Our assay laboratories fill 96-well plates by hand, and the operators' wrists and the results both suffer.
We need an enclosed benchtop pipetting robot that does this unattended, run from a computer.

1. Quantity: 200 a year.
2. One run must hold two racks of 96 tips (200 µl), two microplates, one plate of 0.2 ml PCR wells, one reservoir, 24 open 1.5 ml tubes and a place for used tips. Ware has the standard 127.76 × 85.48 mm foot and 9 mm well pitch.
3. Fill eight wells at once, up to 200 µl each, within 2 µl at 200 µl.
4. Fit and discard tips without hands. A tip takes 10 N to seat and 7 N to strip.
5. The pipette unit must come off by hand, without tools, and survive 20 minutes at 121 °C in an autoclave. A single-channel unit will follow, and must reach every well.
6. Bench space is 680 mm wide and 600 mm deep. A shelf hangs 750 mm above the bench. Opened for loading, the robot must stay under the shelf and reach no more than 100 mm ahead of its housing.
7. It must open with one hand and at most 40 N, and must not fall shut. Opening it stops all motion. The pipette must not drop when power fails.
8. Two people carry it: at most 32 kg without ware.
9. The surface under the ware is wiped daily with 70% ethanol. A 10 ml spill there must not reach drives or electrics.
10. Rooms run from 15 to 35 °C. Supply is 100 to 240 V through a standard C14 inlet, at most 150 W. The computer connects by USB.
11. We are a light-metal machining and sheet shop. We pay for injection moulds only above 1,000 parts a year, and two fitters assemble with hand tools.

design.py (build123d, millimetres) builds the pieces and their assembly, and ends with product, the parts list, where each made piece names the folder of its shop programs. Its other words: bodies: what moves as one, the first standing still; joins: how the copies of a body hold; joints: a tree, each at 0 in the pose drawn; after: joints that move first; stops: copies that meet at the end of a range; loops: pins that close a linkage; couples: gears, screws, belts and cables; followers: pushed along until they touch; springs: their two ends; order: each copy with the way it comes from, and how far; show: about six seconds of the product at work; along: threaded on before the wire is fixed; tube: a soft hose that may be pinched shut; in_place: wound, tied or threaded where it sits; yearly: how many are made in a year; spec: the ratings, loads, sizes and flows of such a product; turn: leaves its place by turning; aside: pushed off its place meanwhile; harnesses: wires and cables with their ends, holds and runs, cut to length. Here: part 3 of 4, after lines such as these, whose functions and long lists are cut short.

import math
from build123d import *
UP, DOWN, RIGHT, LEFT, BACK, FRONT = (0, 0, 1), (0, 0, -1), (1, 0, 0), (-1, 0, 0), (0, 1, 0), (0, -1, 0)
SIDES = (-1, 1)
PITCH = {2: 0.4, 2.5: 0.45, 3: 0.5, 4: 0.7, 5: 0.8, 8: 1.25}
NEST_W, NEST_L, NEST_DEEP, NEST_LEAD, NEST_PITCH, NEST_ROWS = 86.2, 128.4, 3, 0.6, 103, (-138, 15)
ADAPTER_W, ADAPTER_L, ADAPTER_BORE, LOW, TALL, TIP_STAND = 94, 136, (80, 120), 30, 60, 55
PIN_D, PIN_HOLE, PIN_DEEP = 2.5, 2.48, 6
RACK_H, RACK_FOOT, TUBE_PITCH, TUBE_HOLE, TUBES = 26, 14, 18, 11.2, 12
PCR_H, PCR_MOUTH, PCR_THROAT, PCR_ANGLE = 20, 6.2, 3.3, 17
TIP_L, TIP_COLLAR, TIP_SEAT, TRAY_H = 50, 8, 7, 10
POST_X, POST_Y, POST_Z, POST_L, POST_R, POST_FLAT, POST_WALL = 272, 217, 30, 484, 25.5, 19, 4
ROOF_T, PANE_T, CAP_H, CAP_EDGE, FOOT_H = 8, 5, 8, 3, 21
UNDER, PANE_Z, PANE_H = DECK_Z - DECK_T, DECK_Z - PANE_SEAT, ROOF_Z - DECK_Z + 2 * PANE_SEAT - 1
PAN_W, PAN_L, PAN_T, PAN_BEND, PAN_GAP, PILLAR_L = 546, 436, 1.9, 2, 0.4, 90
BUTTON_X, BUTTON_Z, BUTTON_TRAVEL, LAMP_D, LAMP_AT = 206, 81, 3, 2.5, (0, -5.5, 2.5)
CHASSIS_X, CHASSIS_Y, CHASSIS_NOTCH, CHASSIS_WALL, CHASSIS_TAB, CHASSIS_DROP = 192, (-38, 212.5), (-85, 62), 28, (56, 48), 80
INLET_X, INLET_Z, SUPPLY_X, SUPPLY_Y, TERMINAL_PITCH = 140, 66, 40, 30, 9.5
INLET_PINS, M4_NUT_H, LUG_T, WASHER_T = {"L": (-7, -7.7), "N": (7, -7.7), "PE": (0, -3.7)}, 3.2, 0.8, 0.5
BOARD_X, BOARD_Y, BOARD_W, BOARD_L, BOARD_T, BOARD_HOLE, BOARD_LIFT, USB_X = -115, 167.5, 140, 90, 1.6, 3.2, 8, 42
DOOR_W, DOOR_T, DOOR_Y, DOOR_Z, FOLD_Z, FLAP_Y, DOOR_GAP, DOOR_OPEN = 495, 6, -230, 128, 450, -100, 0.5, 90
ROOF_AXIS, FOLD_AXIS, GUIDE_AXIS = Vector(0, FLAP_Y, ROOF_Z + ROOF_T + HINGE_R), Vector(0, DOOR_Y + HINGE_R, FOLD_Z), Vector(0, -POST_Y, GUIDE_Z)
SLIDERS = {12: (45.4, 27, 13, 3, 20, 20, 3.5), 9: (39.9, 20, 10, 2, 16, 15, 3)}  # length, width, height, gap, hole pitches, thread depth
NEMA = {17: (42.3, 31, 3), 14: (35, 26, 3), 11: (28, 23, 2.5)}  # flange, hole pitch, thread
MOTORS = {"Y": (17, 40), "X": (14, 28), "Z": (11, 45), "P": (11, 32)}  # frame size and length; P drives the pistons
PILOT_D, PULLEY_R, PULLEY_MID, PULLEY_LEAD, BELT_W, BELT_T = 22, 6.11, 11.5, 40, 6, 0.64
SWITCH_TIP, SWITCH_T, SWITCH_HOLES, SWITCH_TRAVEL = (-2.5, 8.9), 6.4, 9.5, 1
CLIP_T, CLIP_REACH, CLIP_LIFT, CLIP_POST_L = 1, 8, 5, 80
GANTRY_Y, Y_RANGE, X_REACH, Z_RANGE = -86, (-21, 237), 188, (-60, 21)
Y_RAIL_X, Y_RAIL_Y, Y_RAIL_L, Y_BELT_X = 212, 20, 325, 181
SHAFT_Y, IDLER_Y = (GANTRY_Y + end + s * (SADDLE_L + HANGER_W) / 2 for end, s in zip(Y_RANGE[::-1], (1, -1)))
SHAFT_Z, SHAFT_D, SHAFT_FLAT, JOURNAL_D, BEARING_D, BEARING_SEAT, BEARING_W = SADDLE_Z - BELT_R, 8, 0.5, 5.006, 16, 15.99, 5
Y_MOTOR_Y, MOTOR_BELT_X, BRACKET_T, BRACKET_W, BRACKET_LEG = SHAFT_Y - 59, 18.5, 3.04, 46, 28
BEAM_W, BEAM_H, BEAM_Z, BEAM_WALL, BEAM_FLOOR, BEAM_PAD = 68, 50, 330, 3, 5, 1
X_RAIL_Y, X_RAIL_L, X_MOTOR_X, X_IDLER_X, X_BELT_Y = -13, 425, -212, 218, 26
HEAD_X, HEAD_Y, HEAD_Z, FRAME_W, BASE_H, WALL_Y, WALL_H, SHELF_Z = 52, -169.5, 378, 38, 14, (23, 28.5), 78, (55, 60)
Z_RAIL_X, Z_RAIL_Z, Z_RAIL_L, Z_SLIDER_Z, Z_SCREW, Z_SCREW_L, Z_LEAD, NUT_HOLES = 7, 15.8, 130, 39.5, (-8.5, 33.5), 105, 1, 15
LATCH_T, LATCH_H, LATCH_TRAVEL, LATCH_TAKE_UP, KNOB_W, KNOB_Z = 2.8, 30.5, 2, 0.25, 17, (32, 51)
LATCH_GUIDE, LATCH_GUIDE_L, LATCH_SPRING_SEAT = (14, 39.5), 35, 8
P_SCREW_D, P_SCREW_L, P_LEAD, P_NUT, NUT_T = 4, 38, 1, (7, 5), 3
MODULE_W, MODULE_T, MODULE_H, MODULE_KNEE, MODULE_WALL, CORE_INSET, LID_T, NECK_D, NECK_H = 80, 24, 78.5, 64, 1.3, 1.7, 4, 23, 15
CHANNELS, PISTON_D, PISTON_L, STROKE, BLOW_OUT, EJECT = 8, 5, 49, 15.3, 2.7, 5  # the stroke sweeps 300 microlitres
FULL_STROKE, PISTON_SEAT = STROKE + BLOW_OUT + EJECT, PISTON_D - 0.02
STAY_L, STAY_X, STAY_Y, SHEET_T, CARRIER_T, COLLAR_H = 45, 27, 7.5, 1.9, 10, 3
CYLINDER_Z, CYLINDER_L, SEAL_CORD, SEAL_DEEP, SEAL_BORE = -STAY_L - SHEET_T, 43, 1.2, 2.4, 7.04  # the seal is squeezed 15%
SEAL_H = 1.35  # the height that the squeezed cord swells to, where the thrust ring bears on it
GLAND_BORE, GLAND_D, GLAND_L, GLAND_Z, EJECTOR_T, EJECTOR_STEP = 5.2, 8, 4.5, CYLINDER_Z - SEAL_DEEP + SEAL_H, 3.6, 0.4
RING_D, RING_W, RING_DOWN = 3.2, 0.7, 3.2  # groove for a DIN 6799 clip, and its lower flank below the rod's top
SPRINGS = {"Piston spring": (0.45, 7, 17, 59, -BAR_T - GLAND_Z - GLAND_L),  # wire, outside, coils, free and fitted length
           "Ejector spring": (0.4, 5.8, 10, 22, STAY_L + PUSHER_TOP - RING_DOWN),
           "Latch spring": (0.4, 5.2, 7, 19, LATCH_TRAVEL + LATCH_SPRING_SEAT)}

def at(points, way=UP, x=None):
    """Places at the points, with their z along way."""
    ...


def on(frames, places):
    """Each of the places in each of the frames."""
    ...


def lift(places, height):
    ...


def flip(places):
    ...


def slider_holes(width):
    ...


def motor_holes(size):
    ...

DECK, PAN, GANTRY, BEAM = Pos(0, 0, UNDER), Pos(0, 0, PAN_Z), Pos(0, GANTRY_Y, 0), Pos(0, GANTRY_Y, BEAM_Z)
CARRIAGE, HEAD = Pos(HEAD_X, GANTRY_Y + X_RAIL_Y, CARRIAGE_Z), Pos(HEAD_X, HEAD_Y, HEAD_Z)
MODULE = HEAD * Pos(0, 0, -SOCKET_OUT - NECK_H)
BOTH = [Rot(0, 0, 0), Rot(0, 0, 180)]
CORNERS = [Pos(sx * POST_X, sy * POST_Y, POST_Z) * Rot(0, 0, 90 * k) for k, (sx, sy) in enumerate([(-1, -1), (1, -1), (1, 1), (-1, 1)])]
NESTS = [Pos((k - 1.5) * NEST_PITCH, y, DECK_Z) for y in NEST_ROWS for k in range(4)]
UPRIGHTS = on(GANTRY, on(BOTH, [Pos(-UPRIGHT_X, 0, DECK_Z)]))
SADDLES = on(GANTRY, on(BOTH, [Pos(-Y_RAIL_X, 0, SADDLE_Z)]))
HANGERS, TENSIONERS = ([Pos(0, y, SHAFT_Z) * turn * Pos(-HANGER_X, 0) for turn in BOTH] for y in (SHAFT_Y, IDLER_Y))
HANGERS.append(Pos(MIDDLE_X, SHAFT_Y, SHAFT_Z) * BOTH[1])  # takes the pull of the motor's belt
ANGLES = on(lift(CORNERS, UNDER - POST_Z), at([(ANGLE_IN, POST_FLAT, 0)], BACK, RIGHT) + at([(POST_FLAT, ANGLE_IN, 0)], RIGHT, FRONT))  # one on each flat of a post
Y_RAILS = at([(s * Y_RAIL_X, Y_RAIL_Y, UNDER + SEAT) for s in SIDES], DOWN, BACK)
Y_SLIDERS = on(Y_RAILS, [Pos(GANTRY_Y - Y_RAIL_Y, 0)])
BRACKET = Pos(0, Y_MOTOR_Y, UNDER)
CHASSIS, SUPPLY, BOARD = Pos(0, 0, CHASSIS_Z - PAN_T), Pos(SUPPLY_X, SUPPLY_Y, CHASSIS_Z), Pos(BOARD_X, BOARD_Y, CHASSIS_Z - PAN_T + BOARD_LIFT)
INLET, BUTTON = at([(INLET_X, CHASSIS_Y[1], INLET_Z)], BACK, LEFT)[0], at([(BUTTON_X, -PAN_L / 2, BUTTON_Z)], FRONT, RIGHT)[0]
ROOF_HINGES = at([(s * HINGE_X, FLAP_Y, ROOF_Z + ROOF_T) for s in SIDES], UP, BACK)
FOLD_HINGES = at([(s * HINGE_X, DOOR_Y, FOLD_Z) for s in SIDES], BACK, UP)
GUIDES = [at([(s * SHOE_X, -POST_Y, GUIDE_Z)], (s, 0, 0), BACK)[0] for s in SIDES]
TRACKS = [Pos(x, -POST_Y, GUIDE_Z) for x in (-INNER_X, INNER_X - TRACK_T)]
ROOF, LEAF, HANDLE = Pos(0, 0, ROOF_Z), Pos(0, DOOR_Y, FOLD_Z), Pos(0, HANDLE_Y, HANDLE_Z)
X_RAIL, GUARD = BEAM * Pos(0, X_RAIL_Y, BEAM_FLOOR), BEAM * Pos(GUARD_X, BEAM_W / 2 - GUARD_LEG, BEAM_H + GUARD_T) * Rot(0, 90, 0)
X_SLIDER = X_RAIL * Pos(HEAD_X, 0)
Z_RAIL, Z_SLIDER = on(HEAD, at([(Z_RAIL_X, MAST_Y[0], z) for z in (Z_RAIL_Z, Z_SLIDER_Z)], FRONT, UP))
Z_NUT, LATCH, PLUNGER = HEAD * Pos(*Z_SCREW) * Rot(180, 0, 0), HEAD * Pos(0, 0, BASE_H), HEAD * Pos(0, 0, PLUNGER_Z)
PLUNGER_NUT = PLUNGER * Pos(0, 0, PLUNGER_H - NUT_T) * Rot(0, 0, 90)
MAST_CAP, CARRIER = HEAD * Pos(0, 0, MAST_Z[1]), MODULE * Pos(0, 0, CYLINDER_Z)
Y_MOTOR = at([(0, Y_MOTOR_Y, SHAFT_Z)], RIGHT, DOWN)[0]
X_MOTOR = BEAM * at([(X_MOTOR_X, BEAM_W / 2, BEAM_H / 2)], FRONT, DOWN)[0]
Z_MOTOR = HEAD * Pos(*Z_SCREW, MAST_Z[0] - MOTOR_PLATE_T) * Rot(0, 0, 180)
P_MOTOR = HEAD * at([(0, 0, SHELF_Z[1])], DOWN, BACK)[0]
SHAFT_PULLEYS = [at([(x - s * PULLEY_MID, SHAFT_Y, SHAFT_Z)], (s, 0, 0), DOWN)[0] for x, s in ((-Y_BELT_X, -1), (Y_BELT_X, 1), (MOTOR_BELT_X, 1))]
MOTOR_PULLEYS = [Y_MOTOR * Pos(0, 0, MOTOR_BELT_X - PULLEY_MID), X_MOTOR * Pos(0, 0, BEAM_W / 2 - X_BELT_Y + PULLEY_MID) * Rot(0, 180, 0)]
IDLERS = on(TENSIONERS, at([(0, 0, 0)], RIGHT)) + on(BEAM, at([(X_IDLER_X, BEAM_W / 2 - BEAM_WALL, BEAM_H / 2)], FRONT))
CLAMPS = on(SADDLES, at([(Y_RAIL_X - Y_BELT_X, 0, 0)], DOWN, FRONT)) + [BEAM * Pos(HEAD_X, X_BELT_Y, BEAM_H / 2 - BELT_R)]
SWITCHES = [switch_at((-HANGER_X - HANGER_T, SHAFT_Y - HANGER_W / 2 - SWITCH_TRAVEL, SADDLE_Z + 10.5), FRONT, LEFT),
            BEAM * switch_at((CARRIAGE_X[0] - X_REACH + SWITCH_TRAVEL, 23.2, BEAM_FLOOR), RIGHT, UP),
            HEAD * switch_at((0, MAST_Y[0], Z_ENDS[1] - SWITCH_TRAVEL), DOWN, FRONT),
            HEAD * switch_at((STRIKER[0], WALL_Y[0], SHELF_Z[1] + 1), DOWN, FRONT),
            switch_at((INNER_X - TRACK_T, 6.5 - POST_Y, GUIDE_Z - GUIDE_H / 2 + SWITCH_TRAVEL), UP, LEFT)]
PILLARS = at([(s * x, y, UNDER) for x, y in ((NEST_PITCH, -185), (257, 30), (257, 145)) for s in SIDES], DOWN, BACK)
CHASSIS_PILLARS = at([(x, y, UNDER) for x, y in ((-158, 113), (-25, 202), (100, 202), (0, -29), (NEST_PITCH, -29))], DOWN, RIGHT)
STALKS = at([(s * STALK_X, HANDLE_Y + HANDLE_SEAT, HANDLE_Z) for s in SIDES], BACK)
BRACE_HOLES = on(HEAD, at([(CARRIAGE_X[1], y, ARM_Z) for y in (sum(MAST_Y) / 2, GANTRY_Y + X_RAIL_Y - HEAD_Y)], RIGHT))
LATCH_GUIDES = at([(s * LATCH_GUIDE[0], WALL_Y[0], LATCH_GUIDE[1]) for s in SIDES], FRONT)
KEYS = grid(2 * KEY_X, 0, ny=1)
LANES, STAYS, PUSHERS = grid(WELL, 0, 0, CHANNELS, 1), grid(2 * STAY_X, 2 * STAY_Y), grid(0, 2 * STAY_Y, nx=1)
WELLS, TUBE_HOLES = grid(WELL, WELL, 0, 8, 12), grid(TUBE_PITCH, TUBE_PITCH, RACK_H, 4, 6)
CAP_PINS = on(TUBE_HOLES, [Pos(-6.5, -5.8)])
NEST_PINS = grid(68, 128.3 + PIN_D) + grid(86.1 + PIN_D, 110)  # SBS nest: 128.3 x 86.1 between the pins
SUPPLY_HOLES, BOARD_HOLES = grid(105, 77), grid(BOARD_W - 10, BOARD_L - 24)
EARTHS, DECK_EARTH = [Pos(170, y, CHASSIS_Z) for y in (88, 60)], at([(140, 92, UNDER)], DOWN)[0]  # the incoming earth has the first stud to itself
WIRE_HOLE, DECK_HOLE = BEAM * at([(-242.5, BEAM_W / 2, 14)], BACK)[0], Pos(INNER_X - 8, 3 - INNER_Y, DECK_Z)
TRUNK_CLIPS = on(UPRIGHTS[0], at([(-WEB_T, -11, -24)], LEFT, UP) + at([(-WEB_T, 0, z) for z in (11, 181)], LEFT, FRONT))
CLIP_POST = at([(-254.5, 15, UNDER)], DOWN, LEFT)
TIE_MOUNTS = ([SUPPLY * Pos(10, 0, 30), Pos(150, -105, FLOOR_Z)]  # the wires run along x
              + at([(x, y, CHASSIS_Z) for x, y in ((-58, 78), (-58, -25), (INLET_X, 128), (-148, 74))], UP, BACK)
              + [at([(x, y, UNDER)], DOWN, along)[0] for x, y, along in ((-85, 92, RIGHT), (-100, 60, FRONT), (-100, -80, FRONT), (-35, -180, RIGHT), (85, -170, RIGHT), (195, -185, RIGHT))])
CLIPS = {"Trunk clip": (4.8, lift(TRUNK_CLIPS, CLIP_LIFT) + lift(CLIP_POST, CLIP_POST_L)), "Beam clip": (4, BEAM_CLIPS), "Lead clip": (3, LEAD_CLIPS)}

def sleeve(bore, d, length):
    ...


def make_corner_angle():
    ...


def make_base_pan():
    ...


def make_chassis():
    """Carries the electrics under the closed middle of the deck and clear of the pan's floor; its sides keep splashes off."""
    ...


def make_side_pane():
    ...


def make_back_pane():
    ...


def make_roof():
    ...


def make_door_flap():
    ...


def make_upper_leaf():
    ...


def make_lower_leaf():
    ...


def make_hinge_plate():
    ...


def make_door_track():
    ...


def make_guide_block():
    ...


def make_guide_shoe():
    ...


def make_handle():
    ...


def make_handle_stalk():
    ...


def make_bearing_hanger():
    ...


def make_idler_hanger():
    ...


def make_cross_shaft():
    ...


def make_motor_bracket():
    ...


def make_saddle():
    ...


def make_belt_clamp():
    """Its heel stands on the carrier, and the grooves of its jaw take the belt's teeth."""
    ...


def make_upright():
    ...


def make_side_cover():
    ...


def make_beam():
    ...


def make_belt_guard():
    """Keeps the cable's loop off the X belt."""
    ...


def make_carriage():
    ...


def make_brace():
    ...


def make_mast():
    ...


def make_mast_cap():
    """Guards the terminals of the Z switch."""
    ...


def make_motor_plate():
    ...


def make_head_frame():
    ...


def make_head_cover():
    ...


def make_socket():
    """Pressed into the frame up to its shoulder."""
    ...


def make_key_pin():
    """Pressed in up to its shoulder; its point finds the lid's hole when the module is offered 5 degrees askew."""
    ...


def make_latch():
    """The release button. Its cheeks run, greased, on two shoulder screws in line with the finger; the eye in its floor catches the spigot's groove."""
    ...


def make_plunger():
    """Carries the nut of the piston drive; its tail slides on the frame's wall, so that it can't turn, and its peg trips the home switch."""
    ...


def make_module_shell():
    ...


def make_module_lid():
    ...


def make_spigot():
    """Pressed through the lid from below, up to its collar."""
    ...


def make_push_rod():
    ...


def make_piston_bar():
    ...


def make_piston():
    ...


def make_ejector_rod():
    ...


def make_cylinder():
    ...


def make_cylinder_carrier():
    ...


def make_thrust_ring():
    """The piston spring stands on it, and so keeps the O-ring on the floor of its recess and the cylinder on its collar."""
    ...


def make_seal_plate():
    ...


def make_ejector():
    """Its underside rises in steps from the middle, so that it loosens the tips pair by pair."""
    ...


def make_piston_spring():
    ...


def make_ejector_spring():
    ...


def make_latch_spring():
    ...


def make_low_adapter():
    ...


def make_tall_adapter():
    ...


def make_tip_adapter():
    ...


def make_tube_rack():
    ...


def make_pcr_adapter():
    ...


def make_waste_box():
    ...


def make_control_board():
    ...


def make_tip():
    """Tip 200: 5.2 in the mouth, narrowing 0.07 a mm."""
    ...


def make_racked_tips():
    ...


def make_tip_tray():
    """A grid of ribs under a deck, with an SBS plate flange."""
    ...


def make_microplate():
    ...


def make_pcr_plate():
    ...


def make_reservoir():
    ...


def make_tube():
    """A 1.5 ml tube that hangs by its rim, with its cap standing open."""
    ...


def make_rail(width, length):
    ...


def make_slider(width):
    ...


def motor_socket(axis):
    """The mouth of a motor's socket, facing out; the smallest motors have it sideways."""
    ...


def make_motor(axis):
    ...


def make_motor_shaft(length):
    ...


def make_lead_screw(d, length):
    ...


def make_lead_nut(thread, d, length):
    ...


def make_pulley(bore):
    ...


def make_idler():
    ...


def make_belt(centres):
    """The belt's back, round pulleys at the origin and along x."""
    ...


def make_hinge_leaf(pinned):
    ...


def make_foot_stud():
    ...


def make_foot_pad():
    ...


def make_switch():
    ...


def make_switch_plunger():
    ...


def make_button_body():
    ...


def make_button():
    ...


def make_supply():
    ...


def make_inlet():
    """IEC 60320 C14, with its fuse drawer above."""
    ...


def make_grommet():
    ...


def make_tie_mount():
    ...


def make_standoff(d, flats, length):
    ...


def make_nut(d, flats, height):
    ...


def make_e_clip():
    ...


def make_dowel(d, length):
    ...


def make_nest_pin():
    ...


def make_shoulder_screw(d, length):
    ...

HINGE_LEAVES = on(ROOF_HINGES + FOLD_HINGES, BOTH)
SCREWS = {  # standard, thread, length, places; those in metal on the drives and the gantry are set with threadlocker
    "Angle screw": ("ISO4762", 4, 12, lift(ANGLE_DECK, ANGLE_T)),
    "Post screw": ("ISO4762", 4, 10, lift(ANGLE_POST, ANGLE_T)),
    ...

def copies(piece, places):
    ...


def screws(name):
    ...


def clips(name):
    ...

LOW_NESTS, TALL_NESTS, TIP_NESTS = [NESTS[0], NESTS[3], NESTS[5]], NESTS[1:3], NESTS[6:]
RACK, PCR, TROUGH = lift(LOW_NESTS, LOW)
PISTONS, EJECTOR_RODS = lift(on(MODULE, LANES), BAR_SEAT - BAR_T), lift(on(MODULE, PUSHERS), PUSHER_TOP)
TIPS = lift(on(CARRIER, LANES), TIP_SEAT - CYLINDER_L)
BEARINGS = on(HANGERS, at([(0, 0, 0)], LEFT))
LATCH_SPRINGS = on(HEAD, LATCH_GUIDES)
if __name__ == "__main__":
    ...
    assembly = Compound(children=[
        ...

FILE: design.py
        *copies(make_corner_angle(), ANGLES),  # Corner angle
        *copies(make_foot_stud(), lift(CORNERS, -POST_Z)),  # Foot stud
        *copies(make_foot_pad(), lift(CORNERS, -POST_Z)),  # Foot pad
        *copies(make_nut(8, 13, 4), lift(CORNERS, -4)),  # Foot nut
        *copies(make_standoff(4, 7, PILLAR_L), PILLARS),  # Pillar
        PAN * make_base_pan(),  # Base pan-1
        *copies(make_standoff(4, 7, CHASSIS_DROP), CHASSIS_PILLARS),  # Chassis pillar
        CHASSIS * make_chassis(),  # Chassis-1
        *copies(make_side_pane(), at([(s * POST_X, 0, PANE_Z) for s in SIDES], RIGHT, BACK)),  # Side pane
        Pos(0, POST_Y, PANE_Z) * Rot(90, 0, 0) * make_back_pane(),  # Back pane-1
        ROOF * make_roof(),  # Roof-1
        ROOF * Pos(0, FLAP_Y) * make_door_flap(),  # Door flap-1
        LEAF * make_upper_leaf(),  # Upper leaf-1
        LEAF * make_lower_leaf(),  # Lower leaf-1
        *copies(make_hinge_leaf(True), ROOF_HINGES),  # Roof hinge pin leaf
        *copies(make_hinge_leaf(False), on(ROOF_HINGES, BOTH[1:])),  # Roof hinge eye leaf
        *copies(make_hinge_leaf(True), FOLD_HINGES),  # Fold hinge pin leaf
        *copies(make_hinge_leaf(False), on(FOLD_HINGES, BOTH[1:])),  # Fold hinge eye leaf
        *copies(make_hinge_plate(), lift(HINGE_LEAVES[:4], -ROOF_T) + lift(HINGE_LEAVES[4:], -DOOR_T)),  # Hinge plate
        *copies(make_door_track(), TRACKS),  # Door track
        *copies(make_guide_block(), GUIDES),  # Guide block
        *copies(make_guide_shoe(), GUIDES),  # Guide shoe
        HANDLE * make_handle(),  # Handle-1
        *copies(make_handle_stalk(), STALKS),  # Handle stalk
        *copies(make_rail(12, Y_RAIL_L), Y_RAILS),  # Y rail
        *copies(make_slider(12), Y_SLIDERS),  # Y slider
        *copies(make_bearing_hanger(), HANGERS),  # Bearing hanger
        *copies(make_idler_hanger(), TENSIONERS),  # Idler hanger
        *copies(sleeve(8.6, BEARING_D, BEARING_W), BEARINGS[:2]),  # Bearing outer ring
        *copies(sleeve(5, 8.5, BEARING_W), BEARINGS[:2]),  # Bearing inner ring
        BEARINGS[2] * sleeve(10.7, BEARING_D, BEARING_W),  # Middle bearing outer ring-1
        BEARINGS[2] * sleeve(SHAFT_D, 10.6, BEARING_W),  # Middle bearing inner ring-1
        Pos(0, SHAFT_Y, SHAFT_Z) * make_cross_shaft(),  # Cross shaft-1
        *copies(make_pulley(SHAFT_D), SHAFT_PULLEYS),  # Shaft pulley
        *copies(make_pulley(5), MOTOR_PULLEYS),  # Motor pulley
        *copies(make_idler(), IDLERS),  # Idler
        *copies(make_shoulder_screw(5, 10), IDLERS),  # Idler screw
        flip(IDLERS)[2] * Pos(0, 0, BEAM_WALL) * make_nut(4, 7, M4_NUT_H),  # Idler nut-1
        BRACKET * make_motor_bracket(),  # Motor bracket-1
        Y_MOTOR * make_motor("Y"),  # Y motor-1
        Y_MOTOR * make_motor_shaft(24),  # Y motor shaft-1
        *copies(make_belt(SHAFT_Y - Y_MOTOR_Y), at([(MOTOR_BELT_X, Y_MOTOR_Y, SHAFT_Z)], RIGHT, BACK)),  # Motor belt
        *copies(make_belt(SHAFT_Y - IDLER_Y), at([(s * Y_BELT_X, IDLER_Y, SHAFT_Z) for s in SIDES], RIGHT, BACK)),  # Y belt
        *copies(make_saddle(), SADDLES),  # Saddle
        *copies(make_belt_clamp(), CLAMPS),  # Belt clamp
        *copies(make_upright(), UPRIGHTS),  # Upright
        *copies(make_side_cover(), UPRIGHTS),  # Side cover
        BEAM * make_beam(),  # Beam-1
        GUARD * make_belt_guard(),  # Belt guard-1
        X_RAIL * make_rail(12, X_RAIL_L),  # X rail-1
        X_SLIDER * make_slider(12),  # X slider-1
        X_MOTOR * make_motor("X"),  # X motor-1
        X_MOTOR * Rot(0, 0, 180) * make_motor_shaft(20),  # X motor shaft-1
        BEAM * Pos(X_MOTOR_X, X_BELT_Y, BEAM_H / 2) * Rot(90, 0, 0) * make_belt(X_IDLER_X - X_MOTOR_X),  # X belt-1
        CARRIAGE * make_carriage(),  # Carriage-1
        Pos(BRACE_HOLES[0].position) * make_brace(),  # Brace-1
        HEAD * make_mast(),  # Mast-1
        MAST_CAP * make_mast_cap(),  # Mast cap-1
        Z_RAIL * make_rail(9, Z_RAIL_L),  # Z rail-1
        Z_SLIDER * make_slider(9),  # Z slider-1
        Z_MOTOR * make_motor_plate(),  # Motor plate-1
        Z_MOTOR * make_motor("Z"),  # Z motor-1
        Z_MOTOR * make_lead_screw(6, Z_SCREW_L),  # Z lead screw-1
        Z_NUT * make_lead_nut(6, 9, 9),  # Lead nut-1
        HEAD * make_head_frame(),  # Head frame-1
        HEAD * make_head_cover(),  # Head cover-1
        HEAD * make_socket(),  # Socket-1
        *copies(make_key_pin(), on(HEAD, KEYS)),  # Key pin
        LATCH * make_latch(),  # Latch-1
        *copies(make_shoulder_screw(4, LATCH_GUIDE_L), on(HEAD, LATCH_GUIDES)),  # Latch screw
        *copies(make_latch_spring(), LATCH_SPRINGS),  # Latch spring
        P_MOTOR * make_motor("P"),  # Piston motor-1
        P_MOTOR * make_lead_screw(P_SCREW_D, P_SCREW_L),  # Piston lead screw-1
        PLUNGER * make_plunger(),  # Plunger-1
        PLUNGER_NUT * make_lead_nut(P_SCREW_D, *P_NUT),  # Piston lead nut-1
        MODULE * make_module_shell(),  # Module shell-1
        MODULE * make_module_lid(),  # Module lid-1
        MODULE * make_spigot(),  # Spigot-1
        MODULE * make_push_rod(),  # Push rod-1
        MODULE * make_piston_bar(),  # Piston bar-1
        *copies(make_piston(), PISTONS),  # Piston
        *copies(make_ejector_rod(), EJECTOR_RODS),  # Ejector rod
        *copies(make_e_clip(), lift(EJECTOR_RODS, -RING_DOWN)),  # E-clip
        *copies(make_piston_spring(), lift(on(MODULE, LANES), GLAND_Z + GLAND_L)),  # Piston spring
        *copies(make_ejector_spring(), lift(on(MODULE, PUSHERS), -STAY_L)),  # Ejector spring
        *copies(make_standoff(3, 4.5, STAY_L), lift(on(MODULE, STAYS), -STAY_L)),  # Stay
        CARRIER * make_cylinder_carrier(),  # Cylinder carrier-1
        CARRIER * make_seal_plate(),  # Seal plate-1
        *copies(make_cylinder(), on(CARRIER, LANES)),  # Cylinder
        *copies(Torus((PISTON_D + SEAL_CORD) / 2, SEAL_CORD / 2), lift(on(CARRIER, LANES), SEAL_H / 2 - SEAL_DEEP)),  # O-ring
        *copies(make_thrust_ring(), lift(on(MODULE, LANES), GLAND_Z)),  # Thrust ring
        MODULE * Pos(0, 0, -MODULE_H) * make_ejector(),  # Ejector-1
        *copies(make_tip(), TIPS),  # Tip
        *copies(make_low_adapter(), LOW_NESTS),  # Low adapter
        *copies(make_tall_adapter(), TALL_NESTS),  # Tall adapter
        *copies(make_tip_adapter(), TIP_NESTS),  # Tip adapter
        *copies(make_nest_pin(), on(lift(LOW_NESTS, LOW) + lift(TALL_NESTS, TALL) + lift(TIP_NESTS, TIP_STAND), lift(NEST_PINS, -PIN_DEEP))),  # Nest pin
        RACK * make_tube_rack(),  # Tube rack-1
        *copies(make_dowel(PIN_D, 20), lift(on(RACK, CAP_PINS), -PIN_DEEP)),  # Rack pin
        *copies(make_tube(), on(RACK, TUBE_HOLES[:TUBES])),  # Tube
        TALL_NESTS[0] * Pos(0, 0, TALL) * make_microplate(),  # Black plate-1
        TALL_NESTS[1] * Pos(0, 0, TALL) * make_microplate(),  # Clear plate-1
        PCR * make_pcr_adapter(),  # PCR adapter-1
        PCR * Pos(0, 0, PCR_H) * make_pcr_plate(),  # PCR plate-1
        TROUGH * make_reservoir(),  # Reservoir-1
        TIP_NESTS[0] * Pos(0, 0, TIP_STAND) * make_tip_tray(),  # Grey tip tray-1
        TIP_NESTS[1] * Pos(0, 0, TIP_STAND) * make_tip_tray(),  # Yellow tip tray-1
        TIP_NESTS[0] * Pos(0, 0, TIP_STAND) * make_racked_tips(),  # Clear tips-1
        TIP_NESTS[1] * Pos(0, 0, TIP_STAND) * make_racked_tips(),  # Yellow tips-1
        NESTS[4] * Pos(0, 0, -NEST_DEEP) * make_waste_box(),  # Waste box-1
        BOARD * make_control_board(),  # Control board-1
        *copies(sleeve(3, 4.2, BOARD_LIFT), lift(on(BOARD, BOARD_HOLES), -BOARD_LIFT)),  # Board standoff
        SUPPLY * make_supply(),  # Power supply-1
        INLET * make_inlet(),  # Mains inlet-1
        *copies(make_nut(4, 7, M4_NUT_H), EARTHS),  # Earth nut
        *copies(make_nut(4, 7, 5), lift(EARTHS, M4_NUT_H + LUG_T)),  # Earth lock nut
        DECK_EARTH * Pos(0, 0, LUG_T) * sleeve(4.3, 8, WASHER_T),  # Earth washer-1
        BUTTON * make_button_body(),  # Button body-1
        BUTTON * make_button(),  # Button-1
        BUTTON * Pos(LAMP_AT) * Pos(0, 0, -0.5) * Cylinder(LAMP_D / 2, 1),  # Button lamp-1
        BUTTON * Pos(0, 0, -PAN_T - 3) * make_nut(22, 25, 3),  # Button nut-1
        *copies(make_switch(), SWITCHES),  # Switch
        *copies(make_switch_plunger(), SWITCHES[:4] + [SWITCHES[4] * Pos(0, -SWITCH_TRAVEL)]),  # Switch plunger
        *clips("Trunk clip"),  # Trunk clip
        *copies(sleeve(3.2, 6, CLIP_LIFT), TRUNK_CLIPS),  # Clip spacer
        *copies(make_standoff(3, 5.5, CLIP_POST_L), CLIP_POST),  # Clip post
        *copies(make_tie_mount(), TIE_MOUNTS),  # Tie mount
        WIRE_HOLE * make_grommet(),  # Grommet-1
        *clips("Beam clip"),  # Beam clip
        *clips("Lead clip"),  # Lead clip
        *screws("Angle screw"),  # Angle screw
        *screws("Post screw"),  # Post screw
        *screws("Cap screw"),  # Cap screw
        *screws("Pan screw"),  # Pan screw
        *screws("Chassis screw"),  # Chassis screw
        *screws("Supply screw"),  # Supply screw
        *screws("Board screw"),  # Board screw
        *screws("Earth stud"),  # Earth stud
        *screws("Earth screw"),  # Earth screw
        *screws("Track screw"),  # Track screw
        *screws("Roof hinge screw"),  # Roof hinge screw
        *screws("Fold hinge screw"),  # Fold hinge screw
        *screws("Shoe screw"),  # Shoe screw
        *screws("Handle screw"),  # Handle screw
        *screws("Y rail screw"),  # Y rail screw
        *screws("X rail screw"),  # X rail screw
        *screws("Z rail screw"),  # Z rail screw
        *screws("Hanger screw"),  # Hanger screw
        *screws("Bracket screw"),  # Bracket screw
        *screws("Y motor screw"),  # Y motor screw
        *screws("X motor screw"),  # X motor screw
        *screws("Z motor screw"),  # Z motor screw
        *screws("Piston motor screw"),  # Piston motor screw
        *screws("Set screw"),  # Set screw
        *screws("Saddle screw"),  # Saddle screw
        *screws("Clamp screw"),  # Clamp screw
        *screws("Upright screw"),  # Upright screw
        *screws("Beam screw"),  # Beam screw
        *screws("Cover screw"),  # Cover screw
        *screws("X stop screw"),  # X stop screw
        *screws("Z stop screw"),  # Z stop screw
        *screws("Carriage screw"),  # Carriage screw
        *screws("Mast screw"),  # Mast screw
        *screws("Mast cap screw"),  # Mast cap screw
        *screws("Brace screw"),  # Brace screw
        *screws("Motor plate screw"),  # Motor plate screw
        *screws("Frame screw"),  # Frame screw
        *screws("Nut screw"),  # Nut screw
        *screws("Head cover screw"),  # Head cover screw
        *screws("Switch screw"),  # Switch screw
        *screws("Trunk clip screw"),  # Trunk clip screw
        *screws("Clip screw"),  # Clip screw
        *screws("Rod stud"),  # Rod stud
        *screws("Guard screw"),  # Guard screw
        *screws("Lid screw"),  # Lid screw
        *screws("Shell screw"),  # Shell screw
        *screws("Ejector screw"),  # Ejector screw
    ])


def one(name, *numbers):
    return [f"{name}-{k}" for k in numbers or [1]]


def run(name, last, first=1):
    return one(name, *range(first, last + 1))


def each(*names):
    """All copies of the screws, and the first of the other pieces."""
    return [copy for name in names for copy in run(name, len(SCREWS[name][3]) if name in SCREWS else 1)]


def spot(place, *offset):
    return [round(v, 3) for v in (place * Pos(*offset)).position]


def way(place, direction=UP):
    return [round(v, 3) for v in (place * Pos(direction)).position - place.position]


def made(material, finish, *names):
    return {name: {"folder": name.lower().replace(" ", "_"), "material": material, "finish": finish} for name in names}


def bought(what, material, finish, grams, **more):
    return {"bought": what, "material": material, "finish": finish, "grams": grams, **more}


def threads(places, d, depth, male=False, pitch=None):
    return [{"male": male, "d": d, "pitch": pitch or PITCH[d], "from": spot(p), "to": spot(p, 0, 0, -depth)} for p in places]


def guide(axis, width, length):
    what = f"profile rail and carriage miniature {width}, long, {length} long, {3.72 if width == 12 else 2.55} kN"
    return {f"{axis} rail": bought(what, "bearing steel", "ground steel", round(length * width ** 2 / 220)),
            f"{axis} slider": bought(what, "bearing steel", "ground steel", 54 if width == 12 else 26, threads=threads(slider_holes(width), 3, SLIDERS[width][6]))}


def stepper(name, rotor, size, what, grams, **more):
    return {name: bought(what, "laminated steel", "black paint", grams[0], threads=threads(motor_holes(size), NEMA[size][2], 4)),
            rotor: bought(what, "stainless steel 303", "ground steel", grams[1], **more)}


def slide(name, base, place, axis, ends, **more):
    return {"name": name, "type": "slide", "on": base, "moves": name, "at": spot(place), "axis": axis, "range": ends, **more}


def hinge(name, base, place, axis, **more):
    return {"name": name, "type": "hinge", "on": base, "moves": name, "at": spot(place), "axis": axis, **more}


def stops(joint, ends, *pairs):
    return [{"joint": joint, "at": end, "between": pair} for end, pair in zip(ends, pairs)]


def turns(**travels):
    """The motors' angles, from millimetres along the axes."""
    leads = {"x": PULLEY_LEAD, "y": PULLEY_LEAD, "z": Z_LEAD, "piston": P_LEAD}
    return {f"{axis} motor": mm * 360 / leads[axis] for axis, mm in travels.items()}


def go(seconds, **travels):
    return {"move": turns(**travels), "seconds": seconds}


def put(names, source=None, travel=60):
    return {"put": names, "from": source, "travel": travel} if source else {"put": names}


def lead(names, *path):
    return {"put": names, "path": path}


def group(name, steps, source=UP, travel=60):
    return [{"group": name, "steps": steps}, put(["@" + name], source, travel)]


def drive(name, *numbers):
    """Steps that put screws in, each along its own axis."""
    _, _, length, places = SCREWS[name]
    ways = {k: tuple(way(places[k - 1])) for k in numbers or range(1, len(places) + 1)}
    return [put(one(name, *[k for k in ways if ways[k] == w]), w, length + 3) for w in dict.fromkeys(ways.values())]


def bolt_rail(axis, covered, shift):
    """The slider is run aside for the screws that it covers."""
    name, sliders = f"{axis} rail screw", run(f"{axis} slider", 2 if axis == "Y" else 1)
    free = [k + 1 for k in range(len(SCREWS[name][3])) if k + 1 not in covered]
    return drive(name, *free) + [{**drive(name, *covered)[0], "aside": dict.fromkeys(sliders, shift)}]


def switch(k):
    return one("Switch", k) + one("Switch plunger", k)


def hinge_unit(where, *numbers):
    return one(f"{where} hinge pin leaf", *numbers) + one(f"{where} hinge eye leaf", *numbers)


def header(ref):
    return {"board": "Control board-1", "ref": ref}


def motor_end(copy, place, axis, **more):
    mouth = place * motor_socket(axis)
    return {"on": copy, "by": "JST ZH 4" if MOTORS[axis][0] == 11 else "JST PH 4", "at": spot(mouth), "out": way(mouth), "row": way(mouth, RIGHT), **more}


def switch_end(k):
    place = SWITCHES[k - 1]
    return {"on": f"Switch-{k}", "by": "solder", "at": spot(place, -4, -9.3, SWITCH_T / 2), "out": way(place, FRONT), "row": way(place, RIGHT), "pitch": 8}


def supply_end(**terminals):
    pins = {name: spot(SUPPLY, 55, k * TERMINAL_PITCH, 17) for name, k in terminals.items()}
    return {"on": "Power supply-1", "by": "fork M3", "at": list(pins.values())[1], "out": RIGHT, "row": UP, "pins": pins}


def ring(copy, place, height, out):
    return {"on": copy, "by": "ring M4", "at": spot(place, 0, 0, height), "out": out, "row": way(place)}


def clipped(name):
    d, places = CLIPS[name]
    return {f"{name}-{k}": {"by": f"{name}-{k}", "at": spot(place, -CLIP_REACH, 0, d / 2 + CLIP_T), "along": way(place, BACK)} for k, place in enumerate(places, 1)}


def tied(*numbers):
    return {f"Tie mount-{k}": {"tie": f"Tie mount-{k}", "at": spot(TIE_MOUNTS[k - 1], 0, 0, 6.9 if k < 7 else 5.7), "along": way(TIE_MOUNTS[k - 1], RIGHT)} for k in numbers}


def windings(axis, first=1, size="AWG28 flex", amps=0.67):
    ends = {"A1": "black", "A2": "green", "B2": "red", "B1": "blue"}
    return [[f"{axis}_{end}", f"board.{first + k}", f"{axis} motor.{k + 1}", f"{size} {colour}", amps] for k, (end, colour) in enumerate(ends.items())]


def contact(net, end, first=1, size="AWG26"):
    return [[net, f"board.{first}", f"{end}.1", f"{size} white", 0.01], ["GND", f"board.{first + 1}", f"{end}.2", f"{size} grey", 0.01]]


def act(name, joint, grip, point, by, *curve):
    return {"act": name, "joint": joint, "from": curve[0][0], "to": curve[-1][0], "grip": grip, "at": point, "hold": "Deck-1", "by": by, "curve": curve, "source": "worked"}


NAVY, SILVER = "#1b3350 paint", "aluminium"
POSTS = ["Left post-1", "Right post-1", "Rear post-1", "Rear post-2"]
ADAPTERS = run("Low adapter", 3) + run("Tall adapter", 2) + run("Tip adapter", 2)
DOOR_TOP = (each("Door flap", "Upper leaf") + run("Roof hinge eye leaf", 2) + run("Fold hinge pin leaf", 2) + one("Hinge plate", 2, 4, 5, 7)
            + one("Roof hinge screw", 3, 4, 7, 8) + one("Fold hinge screw", 1, 2, 5, 6))

DOOR_FRONT = (each("Lower leaf", "Handle", "Handle screw", "Shoe screw") + run("Fold hinge eye leaf", 2) + one("Hinge plate", 6, 8) + one("Fold hinge screw", 3, 4, 7, 8)
              + run("Guide block", 2) + run("Guide shoe", 2) + run("Handle stalk", 2))
EIGHT = range(1, CHANNELS + 1)
X_RANGE = (-X_REACH - HEAD_X, X_REACH - HEAD_X)
OVER_WASTE = {"x": NESTS[4].position.X - HEAD_X, "y": NEST_ROWS[1] - HEAD_Y}
SWITCHED = [("frame", "Saddle-1"), ("gantry", "Carriage-1"), ("carriage", "Z slider-1"), ("head", "Plunger-1"), ("frame", "Guide shoe-2")]
FOOT = "levelling foot M8 x 25, base 40, 200 kg"
# The door's weight puts 3 N m on the roof hinges at most. They brake only its closing, and let it settle on its switch by its own weight
HINGES = {"Roof": "one-way torque hinge 30 x 48, 2 N m closing, free opening and over the last 3 degrees, for M3", "Fold": "plain hinge 30 x 48, for M3"}
BRAKES = [hinge_unit("Roof", 1), hinge_unit("Roof", 2), "brakes of the bought hinges"]
PUSH, MICRO = "stainless push button 22 mm, latching, 5 A, with blue LED dot 24 V", "microswitch 20 x 10 x 6.4, gold contacts, 0.1 A 30 V, solder"

product = {
    "name": "Benchtop pipetting robot",
    "yearly": 200,
    "pieces": {
        **made("aluminium 6063-T6", SILVER, "Spill lip", "Left post", "Right post", "Rear post", "Corner angle", "Low adapter", "Tall adapter", "Tip adapter"),
        **made("aluminium 6063-T6", NAVY, "Post strip", "Beam", "Belt guard"),
        **made("aluminium 6061-T6", NAVY, "Post cap"),
        **made("aluminium 6061-T6", SILVER, "Deck", "Hinge plate", "Guide block", "Handle", "Handle stalk", "Bearing hanger", "Idler hanger", "Saddle", "Belt clamp",
               "Upright", "Carriage", "Mast", "Motor plate", "Head frame", "Latch", "Module lid", "Piston bar", "Cylinder carrier", "Ejector"),
        **made("aluminium 5052-H32", SILVER, "Door track", "Motor bracket", "Brace", "Chassis"),
        **made("aluminium 5052-H32", "white paint", "Base pan"),
        **made("aluminium 5052-H32", NAVY, "Side cover"),
        **made("acrylic", "clear", "Side pane", "Roof", "Door flap", "Upper leaf", "Lower leaf"),
        **made("acrylic", "#6496ac plastic", "Back pane"),
        **made("acetal (POM)", "white plastic", "Guide shoe", "Plunger"),
        **made("acetal (POM)", "black plastic", "Tube rack", "PCR adapter"),
        **made("stainless steel 303", "stainless steel", "Cross shaft", "Socket", "Key pin", "Spigot", "Ejector rod"),
        **made("stainless steel 316", "stainless steel", "Piston"),
        **made("stainless steel 304", "stainless steel", "Seal plate", *SPRINGS),
        **made("PA12", "#2c4f6b paint", "Head cover"),
        **made("PA12", "#e2e8e6 plastic", "Module shell"),
        **made("PA12", "black plastic", "Mast cap"),
        **made("PEEK", "beige plastic", "Push rod"),
        **made("PVDF", "white plastic", "Cylinder", "Thrust ring"),
        **made("PET", "#dde9e6 plastic", "Waste box"),
        **made("FR4", "green plastic", "Control board"),
        **guide("Y", 12, Y_RAIL_L), **guide("X", 12, X_RAIL_L), **guide("Z", 9, Z_RAIL_L),
        **stepper("Y motor", "Y motor shaft", 17, "stepper motor NEMA 17 x 40 with socket, D shaft 5, 1 A, 0.42 N m", (270, 6.5)),
        **stepper("X motor", "X motor shaft", 14, "stepper motor NEMA 14 x 28 with socket, D shaft 5, 0.67 A, 0.12 N m", (130, 6)),
        **stepper("Z motor", "Z lead screw", 11, "stepper motor NEMA 11 x 45 with lead screw Tr6 x 1, 0.67 A, 0.1 N m", (170, 26),
                  threads=threads([Pos(0, 0, Z_SCREW_L)], 6, Z_SCREW_L - 3, True, Z_LEAD)),
        **stepper("Piston motor", "Piston lead screw", 11, "stepper motor NEMA 11 x 32 with lead screw Tr4 x 1, 0.67 A, 0.06 N m", (105, 9),
                  threads=threads([Pos(0, 0, P_SCREW_L)], P_SCREW_D, P_SCREW_L - 3, True, P_LEAD)),
        "Lead nut": bought("flanged lead screw nut Tr6 x 1", "brass", "brass", 6, threads=threads([Pos(0, 0, NUT_T)], 6, 12, pitch=Z_LEAD)),
        "Piston lead nut": bought("flanged lead screw nut Tr4 x 1", "brass", "brass", 5, threads=threads([Pos(0, 0, NUT_T)], P_SCREW_D, NUT_T + P_NUT[1], pitch=P_LEAD)),
        **{name: bought(f"timing pulley GT2, 20 teeth, 6 mm belt, bore {bore}", "aluminium 6061", SILVER, 6, threads=threads(at([(8, 0, 3.5)], RIGHT), 3, 8 - bore / 2))
           for name, bore in (("Shaft pulley", SHAFT_D), ("Motor pulley", 5))},
        "Idler": bought("idler pulley GT2 on ball bearings, 20 teeth size, 6 mm belt, bore 5", "aluminium 6061", SILVER, 6),
        **{name: bought(f"timing belt round-tooth 2 mm, 6 wide, {kind}, {2 * centres + PULLEY_LEAD:g} long", "rubber", "black rubber", round(centres / 60), flexible=True)
           for name, kind, centres in (("Motor belt", "endless", SHAFT_Y - Y_MOTOR_Y), ("Y belt", "open", SHAFT_Y - IDLER_Y), ("X belt", "open", X_IDLER_X - X_MOTOR_X))},
        "Idler screw": bought("shoulder screw 5 x 10, M4, A2", "stainless steel 304", "stainless steel", 4, threads=threads([Pos()], 4, 8, True)),
        "Latch screw": bought("shoulder screw 4 x 35, M3, A2", "stainless steel 304", "stainless steel", 4.7, threads=threads([Pos()], 3, 7, True)),
        **{name: bought(f"hexagon standoff M{d} x {length}, male-female, {flats} across flats", "stainless steel 303", "stainless steel", grams,
                        threads=threads([Pos()], d, 2 * d, True) + threads([Pos(0, 0, length)], d, 10))
           for name, d, flats, length, grams in (("Pillar", 4, 7, PILLAR_L, 30), ("Chassis pillar", 4, 7, CHASSIS_DROP, 27), ("Stay", 3, 4.5, STAY_L, 6), ("Clip post", 3, 5.5, CLIP_POST_L, 16))},
        "Foot stud": bought(FOOT, "zinc steel", "zinc steel", 20, threads=threads([Pos(0, 0, FOOT_H + 25)], 8, 25, True)),
        "Foot pad": bought(FOOT, "pa6", "black plastic", 9),
        **{f"{where} hinge {leaf} leaf": bought(what, "zinc die-cast", "chrome", grams) for where, what in HINGES.items() for leaf, grams in (("pin", 24), ("eye", 20))},
        "Power supply": bought("enclosed power supply 24 V 108 W, 4.5 A, 129 x 97 x 30", "aluminium", SILVER, 340, threads=threads(flip(SUPPLY_HOLES), 3, 4)),
        "Mains inlet": bought("IEC appliance inlet C14, 10 A, with two fuses T2.5 A, snap-in, 2 mm panel", "pa6", "black plastic", 20),
        "Button body": bought(PUSH, "stainless steel 304", "stainless steel", 29, threads=threads([Pos()], 22, 16, True, 1)),
        "Button": bought(PUSH, "stainless steel 304", "stainless steel", 5),
        "Button lamp": bought(PUSH, "pc", "#3a4fc0 plastic", 0.01),
        "Button nut": bought(PUSH, "nickel brass", "nickel", 5, threads=threads([Pos(0, 0, 3)], 22, 3, pitch=1)),
        "Switch": bought(MICRO, "pbt", "black plastic", 1.6),
        "Switch plunger": bought(MICRO, "pbt", "red plastic", 0.02),
        **{name: bought(f"nylon P-clip {d} mm, 6 wide, M3", "pa6", "black plastic", 0.3, flexible=True) for name, (d, _) in CLIPS.items()},
        "Clip spacer": bought(f"aluminium spacer 3.2 x 6 x {CLIP_LIFT}", "aluminium", SILVER, 0.2),
        "Tie mount": bought("self-adhesive cable tie base 19 x 19", "pa6", "white plastic", 0.9),
        "Grommet": bought("open grommet 3.5 x 6, for a 3 mm wall", "rubber EPDM", "black rubber", 0.2),
        "Tip": bought("pipette tip 200 microlitres", "PP medical", "#a9d6ec plastic", 0.3),
        "Clear tips": bought("refill of 96 pipette tips 200 microlitres, natural", "PP medical", "#e6eaea plastic", 29, prop=True),
        "Yellow tips": bought("refill of 96 pipette tips 200 microlitres, yellow", "PP medical", "#ece68a plastic", 29, prop=True),
        "Grey tip tray": bought("ribbed tip tray for 96 tips, SBS flange, grey", "PP", "light grey plastic", 50, prop=True),
        "Yellow tip tray": bought("ribbed tip tray for 96 tips, SBS flange, yellow", "PP", "#e0d010 plastic", 50, prop=True),
        "Black plate": bought("microplate 96 wells, black", "PS medical", "black plastic", 60, prop=True),
        "Clear plate": bought("microplate 96 wells, clear", "PS medical", "#b4dcf0 plastic", 60, prop=True),
        "PCR plate": bought("PCR plate 96 x 0.2 ml, unskirted", "PP medical", "#d5e2e8 plastic", 18, prop=True),
        "Reservoir": bought("reagent reservoir 300 ml, SBS", "PP medical", "white plastic", 45, prop=True),
        "Tube": bought("microcentrifuge tube 1.5 ml", "PP medical", "#e8ecf2 plastic", 1, prop=True),
        **{name: {"bought": what} for name, what in (
            ("Bearing outer ring", "BEARING 625"), ("Bearing inner ring", "BEARING 625"), ("Foot nut", "ISO4035 M8"), ("Earth nut", "ISO4032 M4"), ("Earth lock nut", "ISO10511 M4"),
            ("Board standoff", "STANDOFF M3x8"), ("Idler nut", "ISO4032 M4"),
            ("Middle bearing outer ring", "BEARING 688"), ("Middle bearing inner ring", "BEARING 688"), ("E-clip", "DIN6799 3.2"))},
        "Nest pin": bought("locating pin 2.5 m6 x 12, taper nose, A1", "stainless steel 303", "stainless steel", 0.4),
        "Earth washer": bought("serrated lock washer DIN 6798 A 4.3, A2", "stainless steel 304", "stainless steel", 0.1),
        "Rack pin": bought("grooved pin ISO 8741 2.5 x 20, A1", "stainless steel 303", "stainless steel", 0.8),
        "O-ring": {"bought": "ORING 5x1.2", "material": "rubber FKM"},  # 60 Shore A, greased
        **{name: {"bought": f"{kind} M{d}x{length}", "material": "stainless steel 304", "finish": "blackened steel" if name == "Cap screw" else "stainless steel"}
           for name, (kind, d, length, _) in SCREWS.items()},
    },
    "bodies": {
        "frame": ["Deck-1"],
        "door": DOOR_TOP, "fold": DOOR_FRONT,
        "y motor": ["Y motor shaft-1", "Motor pulley-1", "Set screw-4"],
        "cross shaft": ["Cross shaft-1"] + run("Shaft pulley", 3) + run("Set screw", 3) + run("Bearing inner ring", 2) + ["Middle bearing inner ring-1"],
        "gantry": each("Beam", "Belt guard", "Guard screw", "Idler nut", "Grommet", "X rail", "X motor", "X belt", "Saddle screw", "Upright screw", "Beam screw", "Cover screw", "X rail screw", "X motor screw", "X stop screw", "Trunk clip screw")
        + [copy for name in ("Y slider", "Saddle", "Belt clamp", "Upright", "Side cover") for copy in run(name, 2)] + run("Beam clip", 3) + run("Clip screw", 3)
        + run("Clamp screw", 4) + run("Trunk clip", 3) + run("Clip spacer", 3) + one("Switch screw", 3, 4) + ["Switch-2", "Idler screw-3"],
        "x motor": ["X motor shaft-1", "Motor pulley-2", "Set screw-5"],
        **{f"idler {k}": one("Idler", k) for k in (1, 2, 3)},
        "carriage": each("Carriage", "X slider", "Brace", "Mast", "Z rail", "Motor plate", "Z motor", "Carriage screw", "Mast screw", "Brace screw", "Z rail screw",
                         "Z stop screw", "Z motor screw", "Motor plate screw", "Mast cap", "Mast cap screw")
        + one("Clamp screw", 5, 6) + one("Switch screw", 5, 6) + one("Beam clip", 4, 5) + one("Lead clip", 2, 3) + one("Clip screw", 4, 5, 7, 8) + ["Belt clamp-3", "Switch-3"],
        "z motor": ["Z lead screw-1"],
        "head": each("Head frame", "Z slider", "Lead nut", "Head cover", "Socket", "Piston motor", "Lead clip", "Frame screw", "Piston motor screw", "Head cover screw")
        + run("Key pin", 2) + run("Latch screw", 2) + run("Latch spring", 2) + run("Nut screw", 2) + one("Switch screw", 7, 8) + ["Switch-4", "Clip screw-6"],
        "piston motor": ["Piston lead screw-1"],
        "plunger": each("Plunger", "Piston lead nut") + one("Nut screw", 3, 4),
        "latch": ["Latch-1"],
        "module": each("Module lid", "Module shell", "Spigot", "Cylinder carrier", "Seal plate", "Lid screw", "Shell screw") + run("Stay", 4)
        + run("Cylinder", CHANNELS) + run("O-ring", CHANNELS) + run("Thrust ring", CHANNELS) + run("Piston spring", CHANNELS) + run("Ejector spring", 2),
        "pistons": each("Piston bar", "Push rod", "Rod stud") + run("Piston", CHANNELS),
        "ejector": each("Ejector", "Ejector screw") + run("Ejector rod", 2) + run("E-clip", 2),
        **{f"tip {k}": one("Tip", k) for k in EIGHT},
        **{f"switch {k}": one("Switch plunger", k) for k in range(1, 6)},
        "button": each("Button", "Button lamp"), "plate": ["Black plate-1"], "tube": ["Tube-1"], "waste box": ["Waste box-1"],
    },
    "joins": [
        *[[f"Post strip-{k + 1}", POSTS[k // 2], "glue"] for k in range(8)],
        *[[f"Tie mount-{k}", base, "glue"] for k, base in enumerate(["Power supply-1", "Base pan-1"] + ["Chassis-1"] * 4 + ["Deck-1"] * 6, 1)],  # by their adhesive pads
        *[[copy, "Deck-1", "glue"] for copy in run("Spill lip", 2)],  # with epoxy, along their whole length
        ["Upper leaf-1", "Door flap-1", "glue"], *[[copy, "Lower leaf-1", "glue"] for copy in run("Guide block", 2)],  # the blocks in a jig, with an elastic adhesive
        *[[f"Bearing outer ring-{k}", f"Bearing hanger-{k}", "press"] for k in (1, 2)], *[[copy, "Cross shaft-1", "press"] for copy in run("Bearing inner ring", 2)],
        ["Middle bearing outer ring-1", "Bearing hanger-3", "press"], ["Middle bearing inner ring-1", "Cross shaft-1", "glue"],  # with retaining compound
        *[[copy, "Head frame-1", "press"] for copy in ["Socket-1"] + run("Key pin", 2)],
        ["Spigot-1", "Module lid-1", "press"], *[[copy, "Piston bar-1", "press"] for copy in run("Piston", CHANNELS)],
        *[[f"Nest pin-{k + 1}", ADAPTERS[k // 8], "press"] for k in range(8 * len(ADAPTERS))], *[[copy, "Tube rack-1", "press"] for copy in run("Rack pin", len(CAP_PINS))],
        *[[copy, "Chassis-1", "press"] for copy in run("Board standoff", 4)], ["Mains inlet-1", "Chassis-1", "snap"], ["Grommet-1", "Beam-1", "snap"],
        *[[copy, "Deck-1", "rests"] for copy in run("Side pane", 2) + ["Back pane-1"]],  # in the grooves of posts, deck and roof, with room to grow
        *[[copy, "Deck-1", "rests"] for copy in ADAPTERS], *[[copy, "Tube rack-1", "rests"] for copy in run("Tube", TUBES, 2)],
        *[[a, b, "rests"] for a, b in (("Tube rack-1", "Low adapter-1"), ("PCR adapter-1", "Low adapter-2"), ("Reservoir-1", "Low adapter-3"), ("PCR plate-1", "PCR adapter-1"),
                                       ("Clear plate-1", "Tall adapter-2"), ("Grey tip tray-1", "Tip adapter-1"), ("Yellow tip tray-1", "Tip adapter-2"),
                                       ("Clear tips-1", "Grey tip tray-1"), ("Yellow tips-1", "Yellow tip tray-1"))],
    ],
    "joints": [
        hinge("door", "frame", Pos(ROOF_AXIS), LEFT, range=[0, DOOR_OPEN], holds_by=BRAKES[0]),
        hinge("fold", "door", Pos(FOLD_AXIS), RIGHT),  # turns only as far as the guide pins in their tracks make it
        hinge("y motor", "frame", Y_MOTOR, LEFT, range=[end * 360 / PULLEY_LEAD for end in Y_RANGE]),
        hinge("cross shaft", "frame", SHAFT_PULLEYS[2], LEFT),
        slide("gantry", "frame", Y_SLIDERS[0], BACK, Y_RANGE),
        hinge("x motor", "gantry", X_MOTOR, FRONT, range=[end * 360 / PULLEY_LEAD for end in X_RANGE]),
        hinge("idler 1", "frame", IDLERS[0], LEFT), hinge("idler 2", "frame", IDLERS[1], LEFT), hinge("idler 3", "gantry", IDLERS[2], FRONT),
        slide("carriage", "gantry", X_SLIDER, RIGHT, X_RANGE),
        hinge("z motor", "carriage", Z_MOTOR, DOWN, range=[end * 360 / Z_LEAD for end in Z_RANGE], after=turns(**OVER_WASTE)),
        slide("head", "carriage", Z_SLIDER, UP, Z_RANGE, after=turns(**OVER_WASTE)),
        hinge("piston motor", "head", P_MOTOR, UP, range=[end * 360 / P_LEAD for end in (-SWITCH_TRAVEL, FULL_STROKE)]),
        slide("plunger", "head", PLUNGER, DOWN, [-SWITCH_TRAVEL, FULL_STROKE]),  # the lower end is counted in steps, 1 short of the spigot's top
        slide("latch", "head", LATCH, BACK, [0, LATCH_TRAVEL]),
        slide("module", "head", MODULE, DOWN, [0, 40], comes_out=True, holds_by=["Latch-1", "Spigot-1"], after={"latch": LATCH_TRAVEL, **turns(**OVER_WASTE)}),
        slide("pistons", "module", MODULE, DOWN, [0, FULL_STROKE]),
        slide("ejector", "module", EJECTOR_RODS[0], DOWN, [0, EJECT]),
        *[slide(f"tip {k}", "module", TIPS[k - 1], DOWN, [0, TIP_SEAT + 1], comes_out=True, holds_by=[f"Tip-{k}", f"Cylinder-{k}"]) for k in EIGHT],
        *[slide(f"switch {k}", base, place * Pos(*SWITCH_TIP, SWITCH_T / 2), way(place, FRONT), [0, SWITCH_TRAVEL] if k < 5 else [-SWITCH_TRAVEL, 0])
          for k, (place, (base, _)) in enumerate(zip(SWITCHES, SWITCHED), 1)],
        slide("button", "frame", BUTTON, BACK, [0, BUTTON_TRAVEL]),
        slide("plate", "frame", TALL_NESTS[0] * Pos(0, 0, TALL), UP, [0, 5], lifts_off=True),
        slide("tube", "frame", RACK * TUBE_HOLES[0], UP, [0, 40], lifts_off=True, comes_out=True),
        slide("waste box", "frame", NESTS[4], UP, [0, NEST_DEEP - NEST_LEAD], lifts_off=True),
    ],
    "loops": [{"between": ["frame", "fold"], "type": "slot", "at": spot(GUIDES[0], 0, 0, 9.7), "axis": RIGHT, "along": UP}],
    "stops": [
        *stops("door", (0, DOOR_OPEN), *[["Guide shoe-1", "Door track-1"]] * 2),
        *stops("gantry", Y_RANGE, ["Saddle-1", "Idler hanger-1"], ["Saddle-1", "Bearing hanger-1"]),
        *stops("carriage", X_RANGE, ["X slider-1", "X stop screw-1"], ["X slider-1", "X stop screw-2"]),
        *stops("head", Z_RANGE, ["Z slider-1", "Z stop screw-1"], ["Z slider-1", "Z stop screw-2"]),
        *stops("plunger", [-SWITCH_TRAVEL], ["Plunger-1", "Head frame-1"]),
        *stops("latch", (0, LATCH_TRAVEL), ["Latch-1", "Spigot-1"], ["Latch-1", "Head frame-1"]),  # with the module out, the heads of its screws stop it
        *stops("module", [0], ["Module lid-1", "Socket-1"]),
        *stops("pistons", [0], ["Piston bar-1", "Module lid-1"]),
        *stops("ejector", [0], ["Ejector-1", "Module shell-1"]),
    ],
    "couples": [
        {"follows": "cross shaft", "drive": "y motor", "between": ["Shaft pulley-3", "Motor pulley-1"], "belt": "Motor belt-1"},
        *[{"follows": f"idler {k}", "drive": "cross shaft", "between": [f"Idler-{k}", f"Shaft pulley-{k}"], "belt": f"Y belt-{k}"} for k in (1, 2)],
        {"follows": "gantry", "drive": "cross shaft", "ratio": PULLEY_LEAD / 360, "between": ["Belt clamp-1", "Shaft pulley-1"], "belt": "Y belt-1"},
        {"follows": "idler 3", "drive": "x motor", "between": ["Idler-3", "Motor pulley-2"], "belt": "X belt-1"},
        {"follows": "carriage", "drive": "x motor", "ratio": PULLEY_LEAD / 360, "between": ["Belt clamp-3", "Motor pulley-2"], "belt": "X belt-1"},
        {"follows": "head", "drive": "z motor", "ratio": Z_LEAD / 360, "between": ["Lead nut-1", "Z lead screw-1"]},
        {"follows": "plunger", "drive": "piston motor", "ratio": P_LEAD / 360, "between": ["Piston lead nut-1", "Piston lead screw-1"]},
    ],
    "followers": [
        {"joint": "pistons", "between": ["Push rod-1", "Plunger-1"], "toward": -1},
        {"joint": "ejector", "between": ["Ejector rod-1", "Piston bar-1"], "toward": -1},
        # Friction holds the tips until the ejector strips them, and then they fall; nothing pushes them back up
        *[{"joint": f"tip {k}", "between": [f"Tip-{k}", "Ejector-1"], "toward": -1} for k in EIGHT],
        *[{"joint": f"switch {k}", "between": [f"Switch plunger-{k}", striker], "toward": -1} for k, (_, striker) in enumerate(SWITCHED, 1)],
    ],
    "springs": [
        *[{"copy": f"Latch spring-{k}", "from": ["head", spot(place)], "to": ["latch", spot(place, 0, 0, SPRINGS["Latch spring"][4])]} for k, place in enumerate(LATCH_SPRINGS, 1)],
        *[{"copy": f"{name}-{k}", "from": ["module", spot(MODULE * place, 0, 0, seat)], "to": [body, spot(MODULE * place, 0, 0, seat + SPRINGS[name][4])]}
          for name, body, places, seat in (("Piston spring", "pistons", LANES, GLAND_Z + GLAND_L), ("Ejector spring", "ejector", PUSHERS, -STAY_L)) for k, place in enumerate(places, 1)],
    ],
    "harnesses": [
        {"name": "Mains", "after": "Mains inlet-1",
         "ends": {"inlet": {"on": "Mains inlet-1", "by": "spade 4.8", "at": spot(INLET, *INLET_PINS["PE"], -32), "out": FRONT,
                            "pins": {name: spot(INLET, *pin, -32) for name, pin in INLET_PINS.items()}},
                  "supply": supply_end(L=3, N=2, PE=1), "stud": ring("Earth stud-1", EARTHS[0], M4_NUT_H, LEFT)},
         "holds": tied(5),
         "runs": [["inlet", 44, "Tie mount-5", 55, "stud"], {"via": ["Tie mount-5", 105, [138, 70, 60], "supply"], "cover": "sleeve"}],
         "wires": [["L", "inlet.L", "supply.L", "0.75 mm2 brown", 1.5], ["N", "inlet.N", "supply.N", "0.75 mm2 blue", 1.5],
                   ["PE", "inlet.PE", "stud.1", "0.75 mm2 green-yellow"], ["PE", "stud.1", "supply.PE", "0.75 mm2 green-yellow"]]},
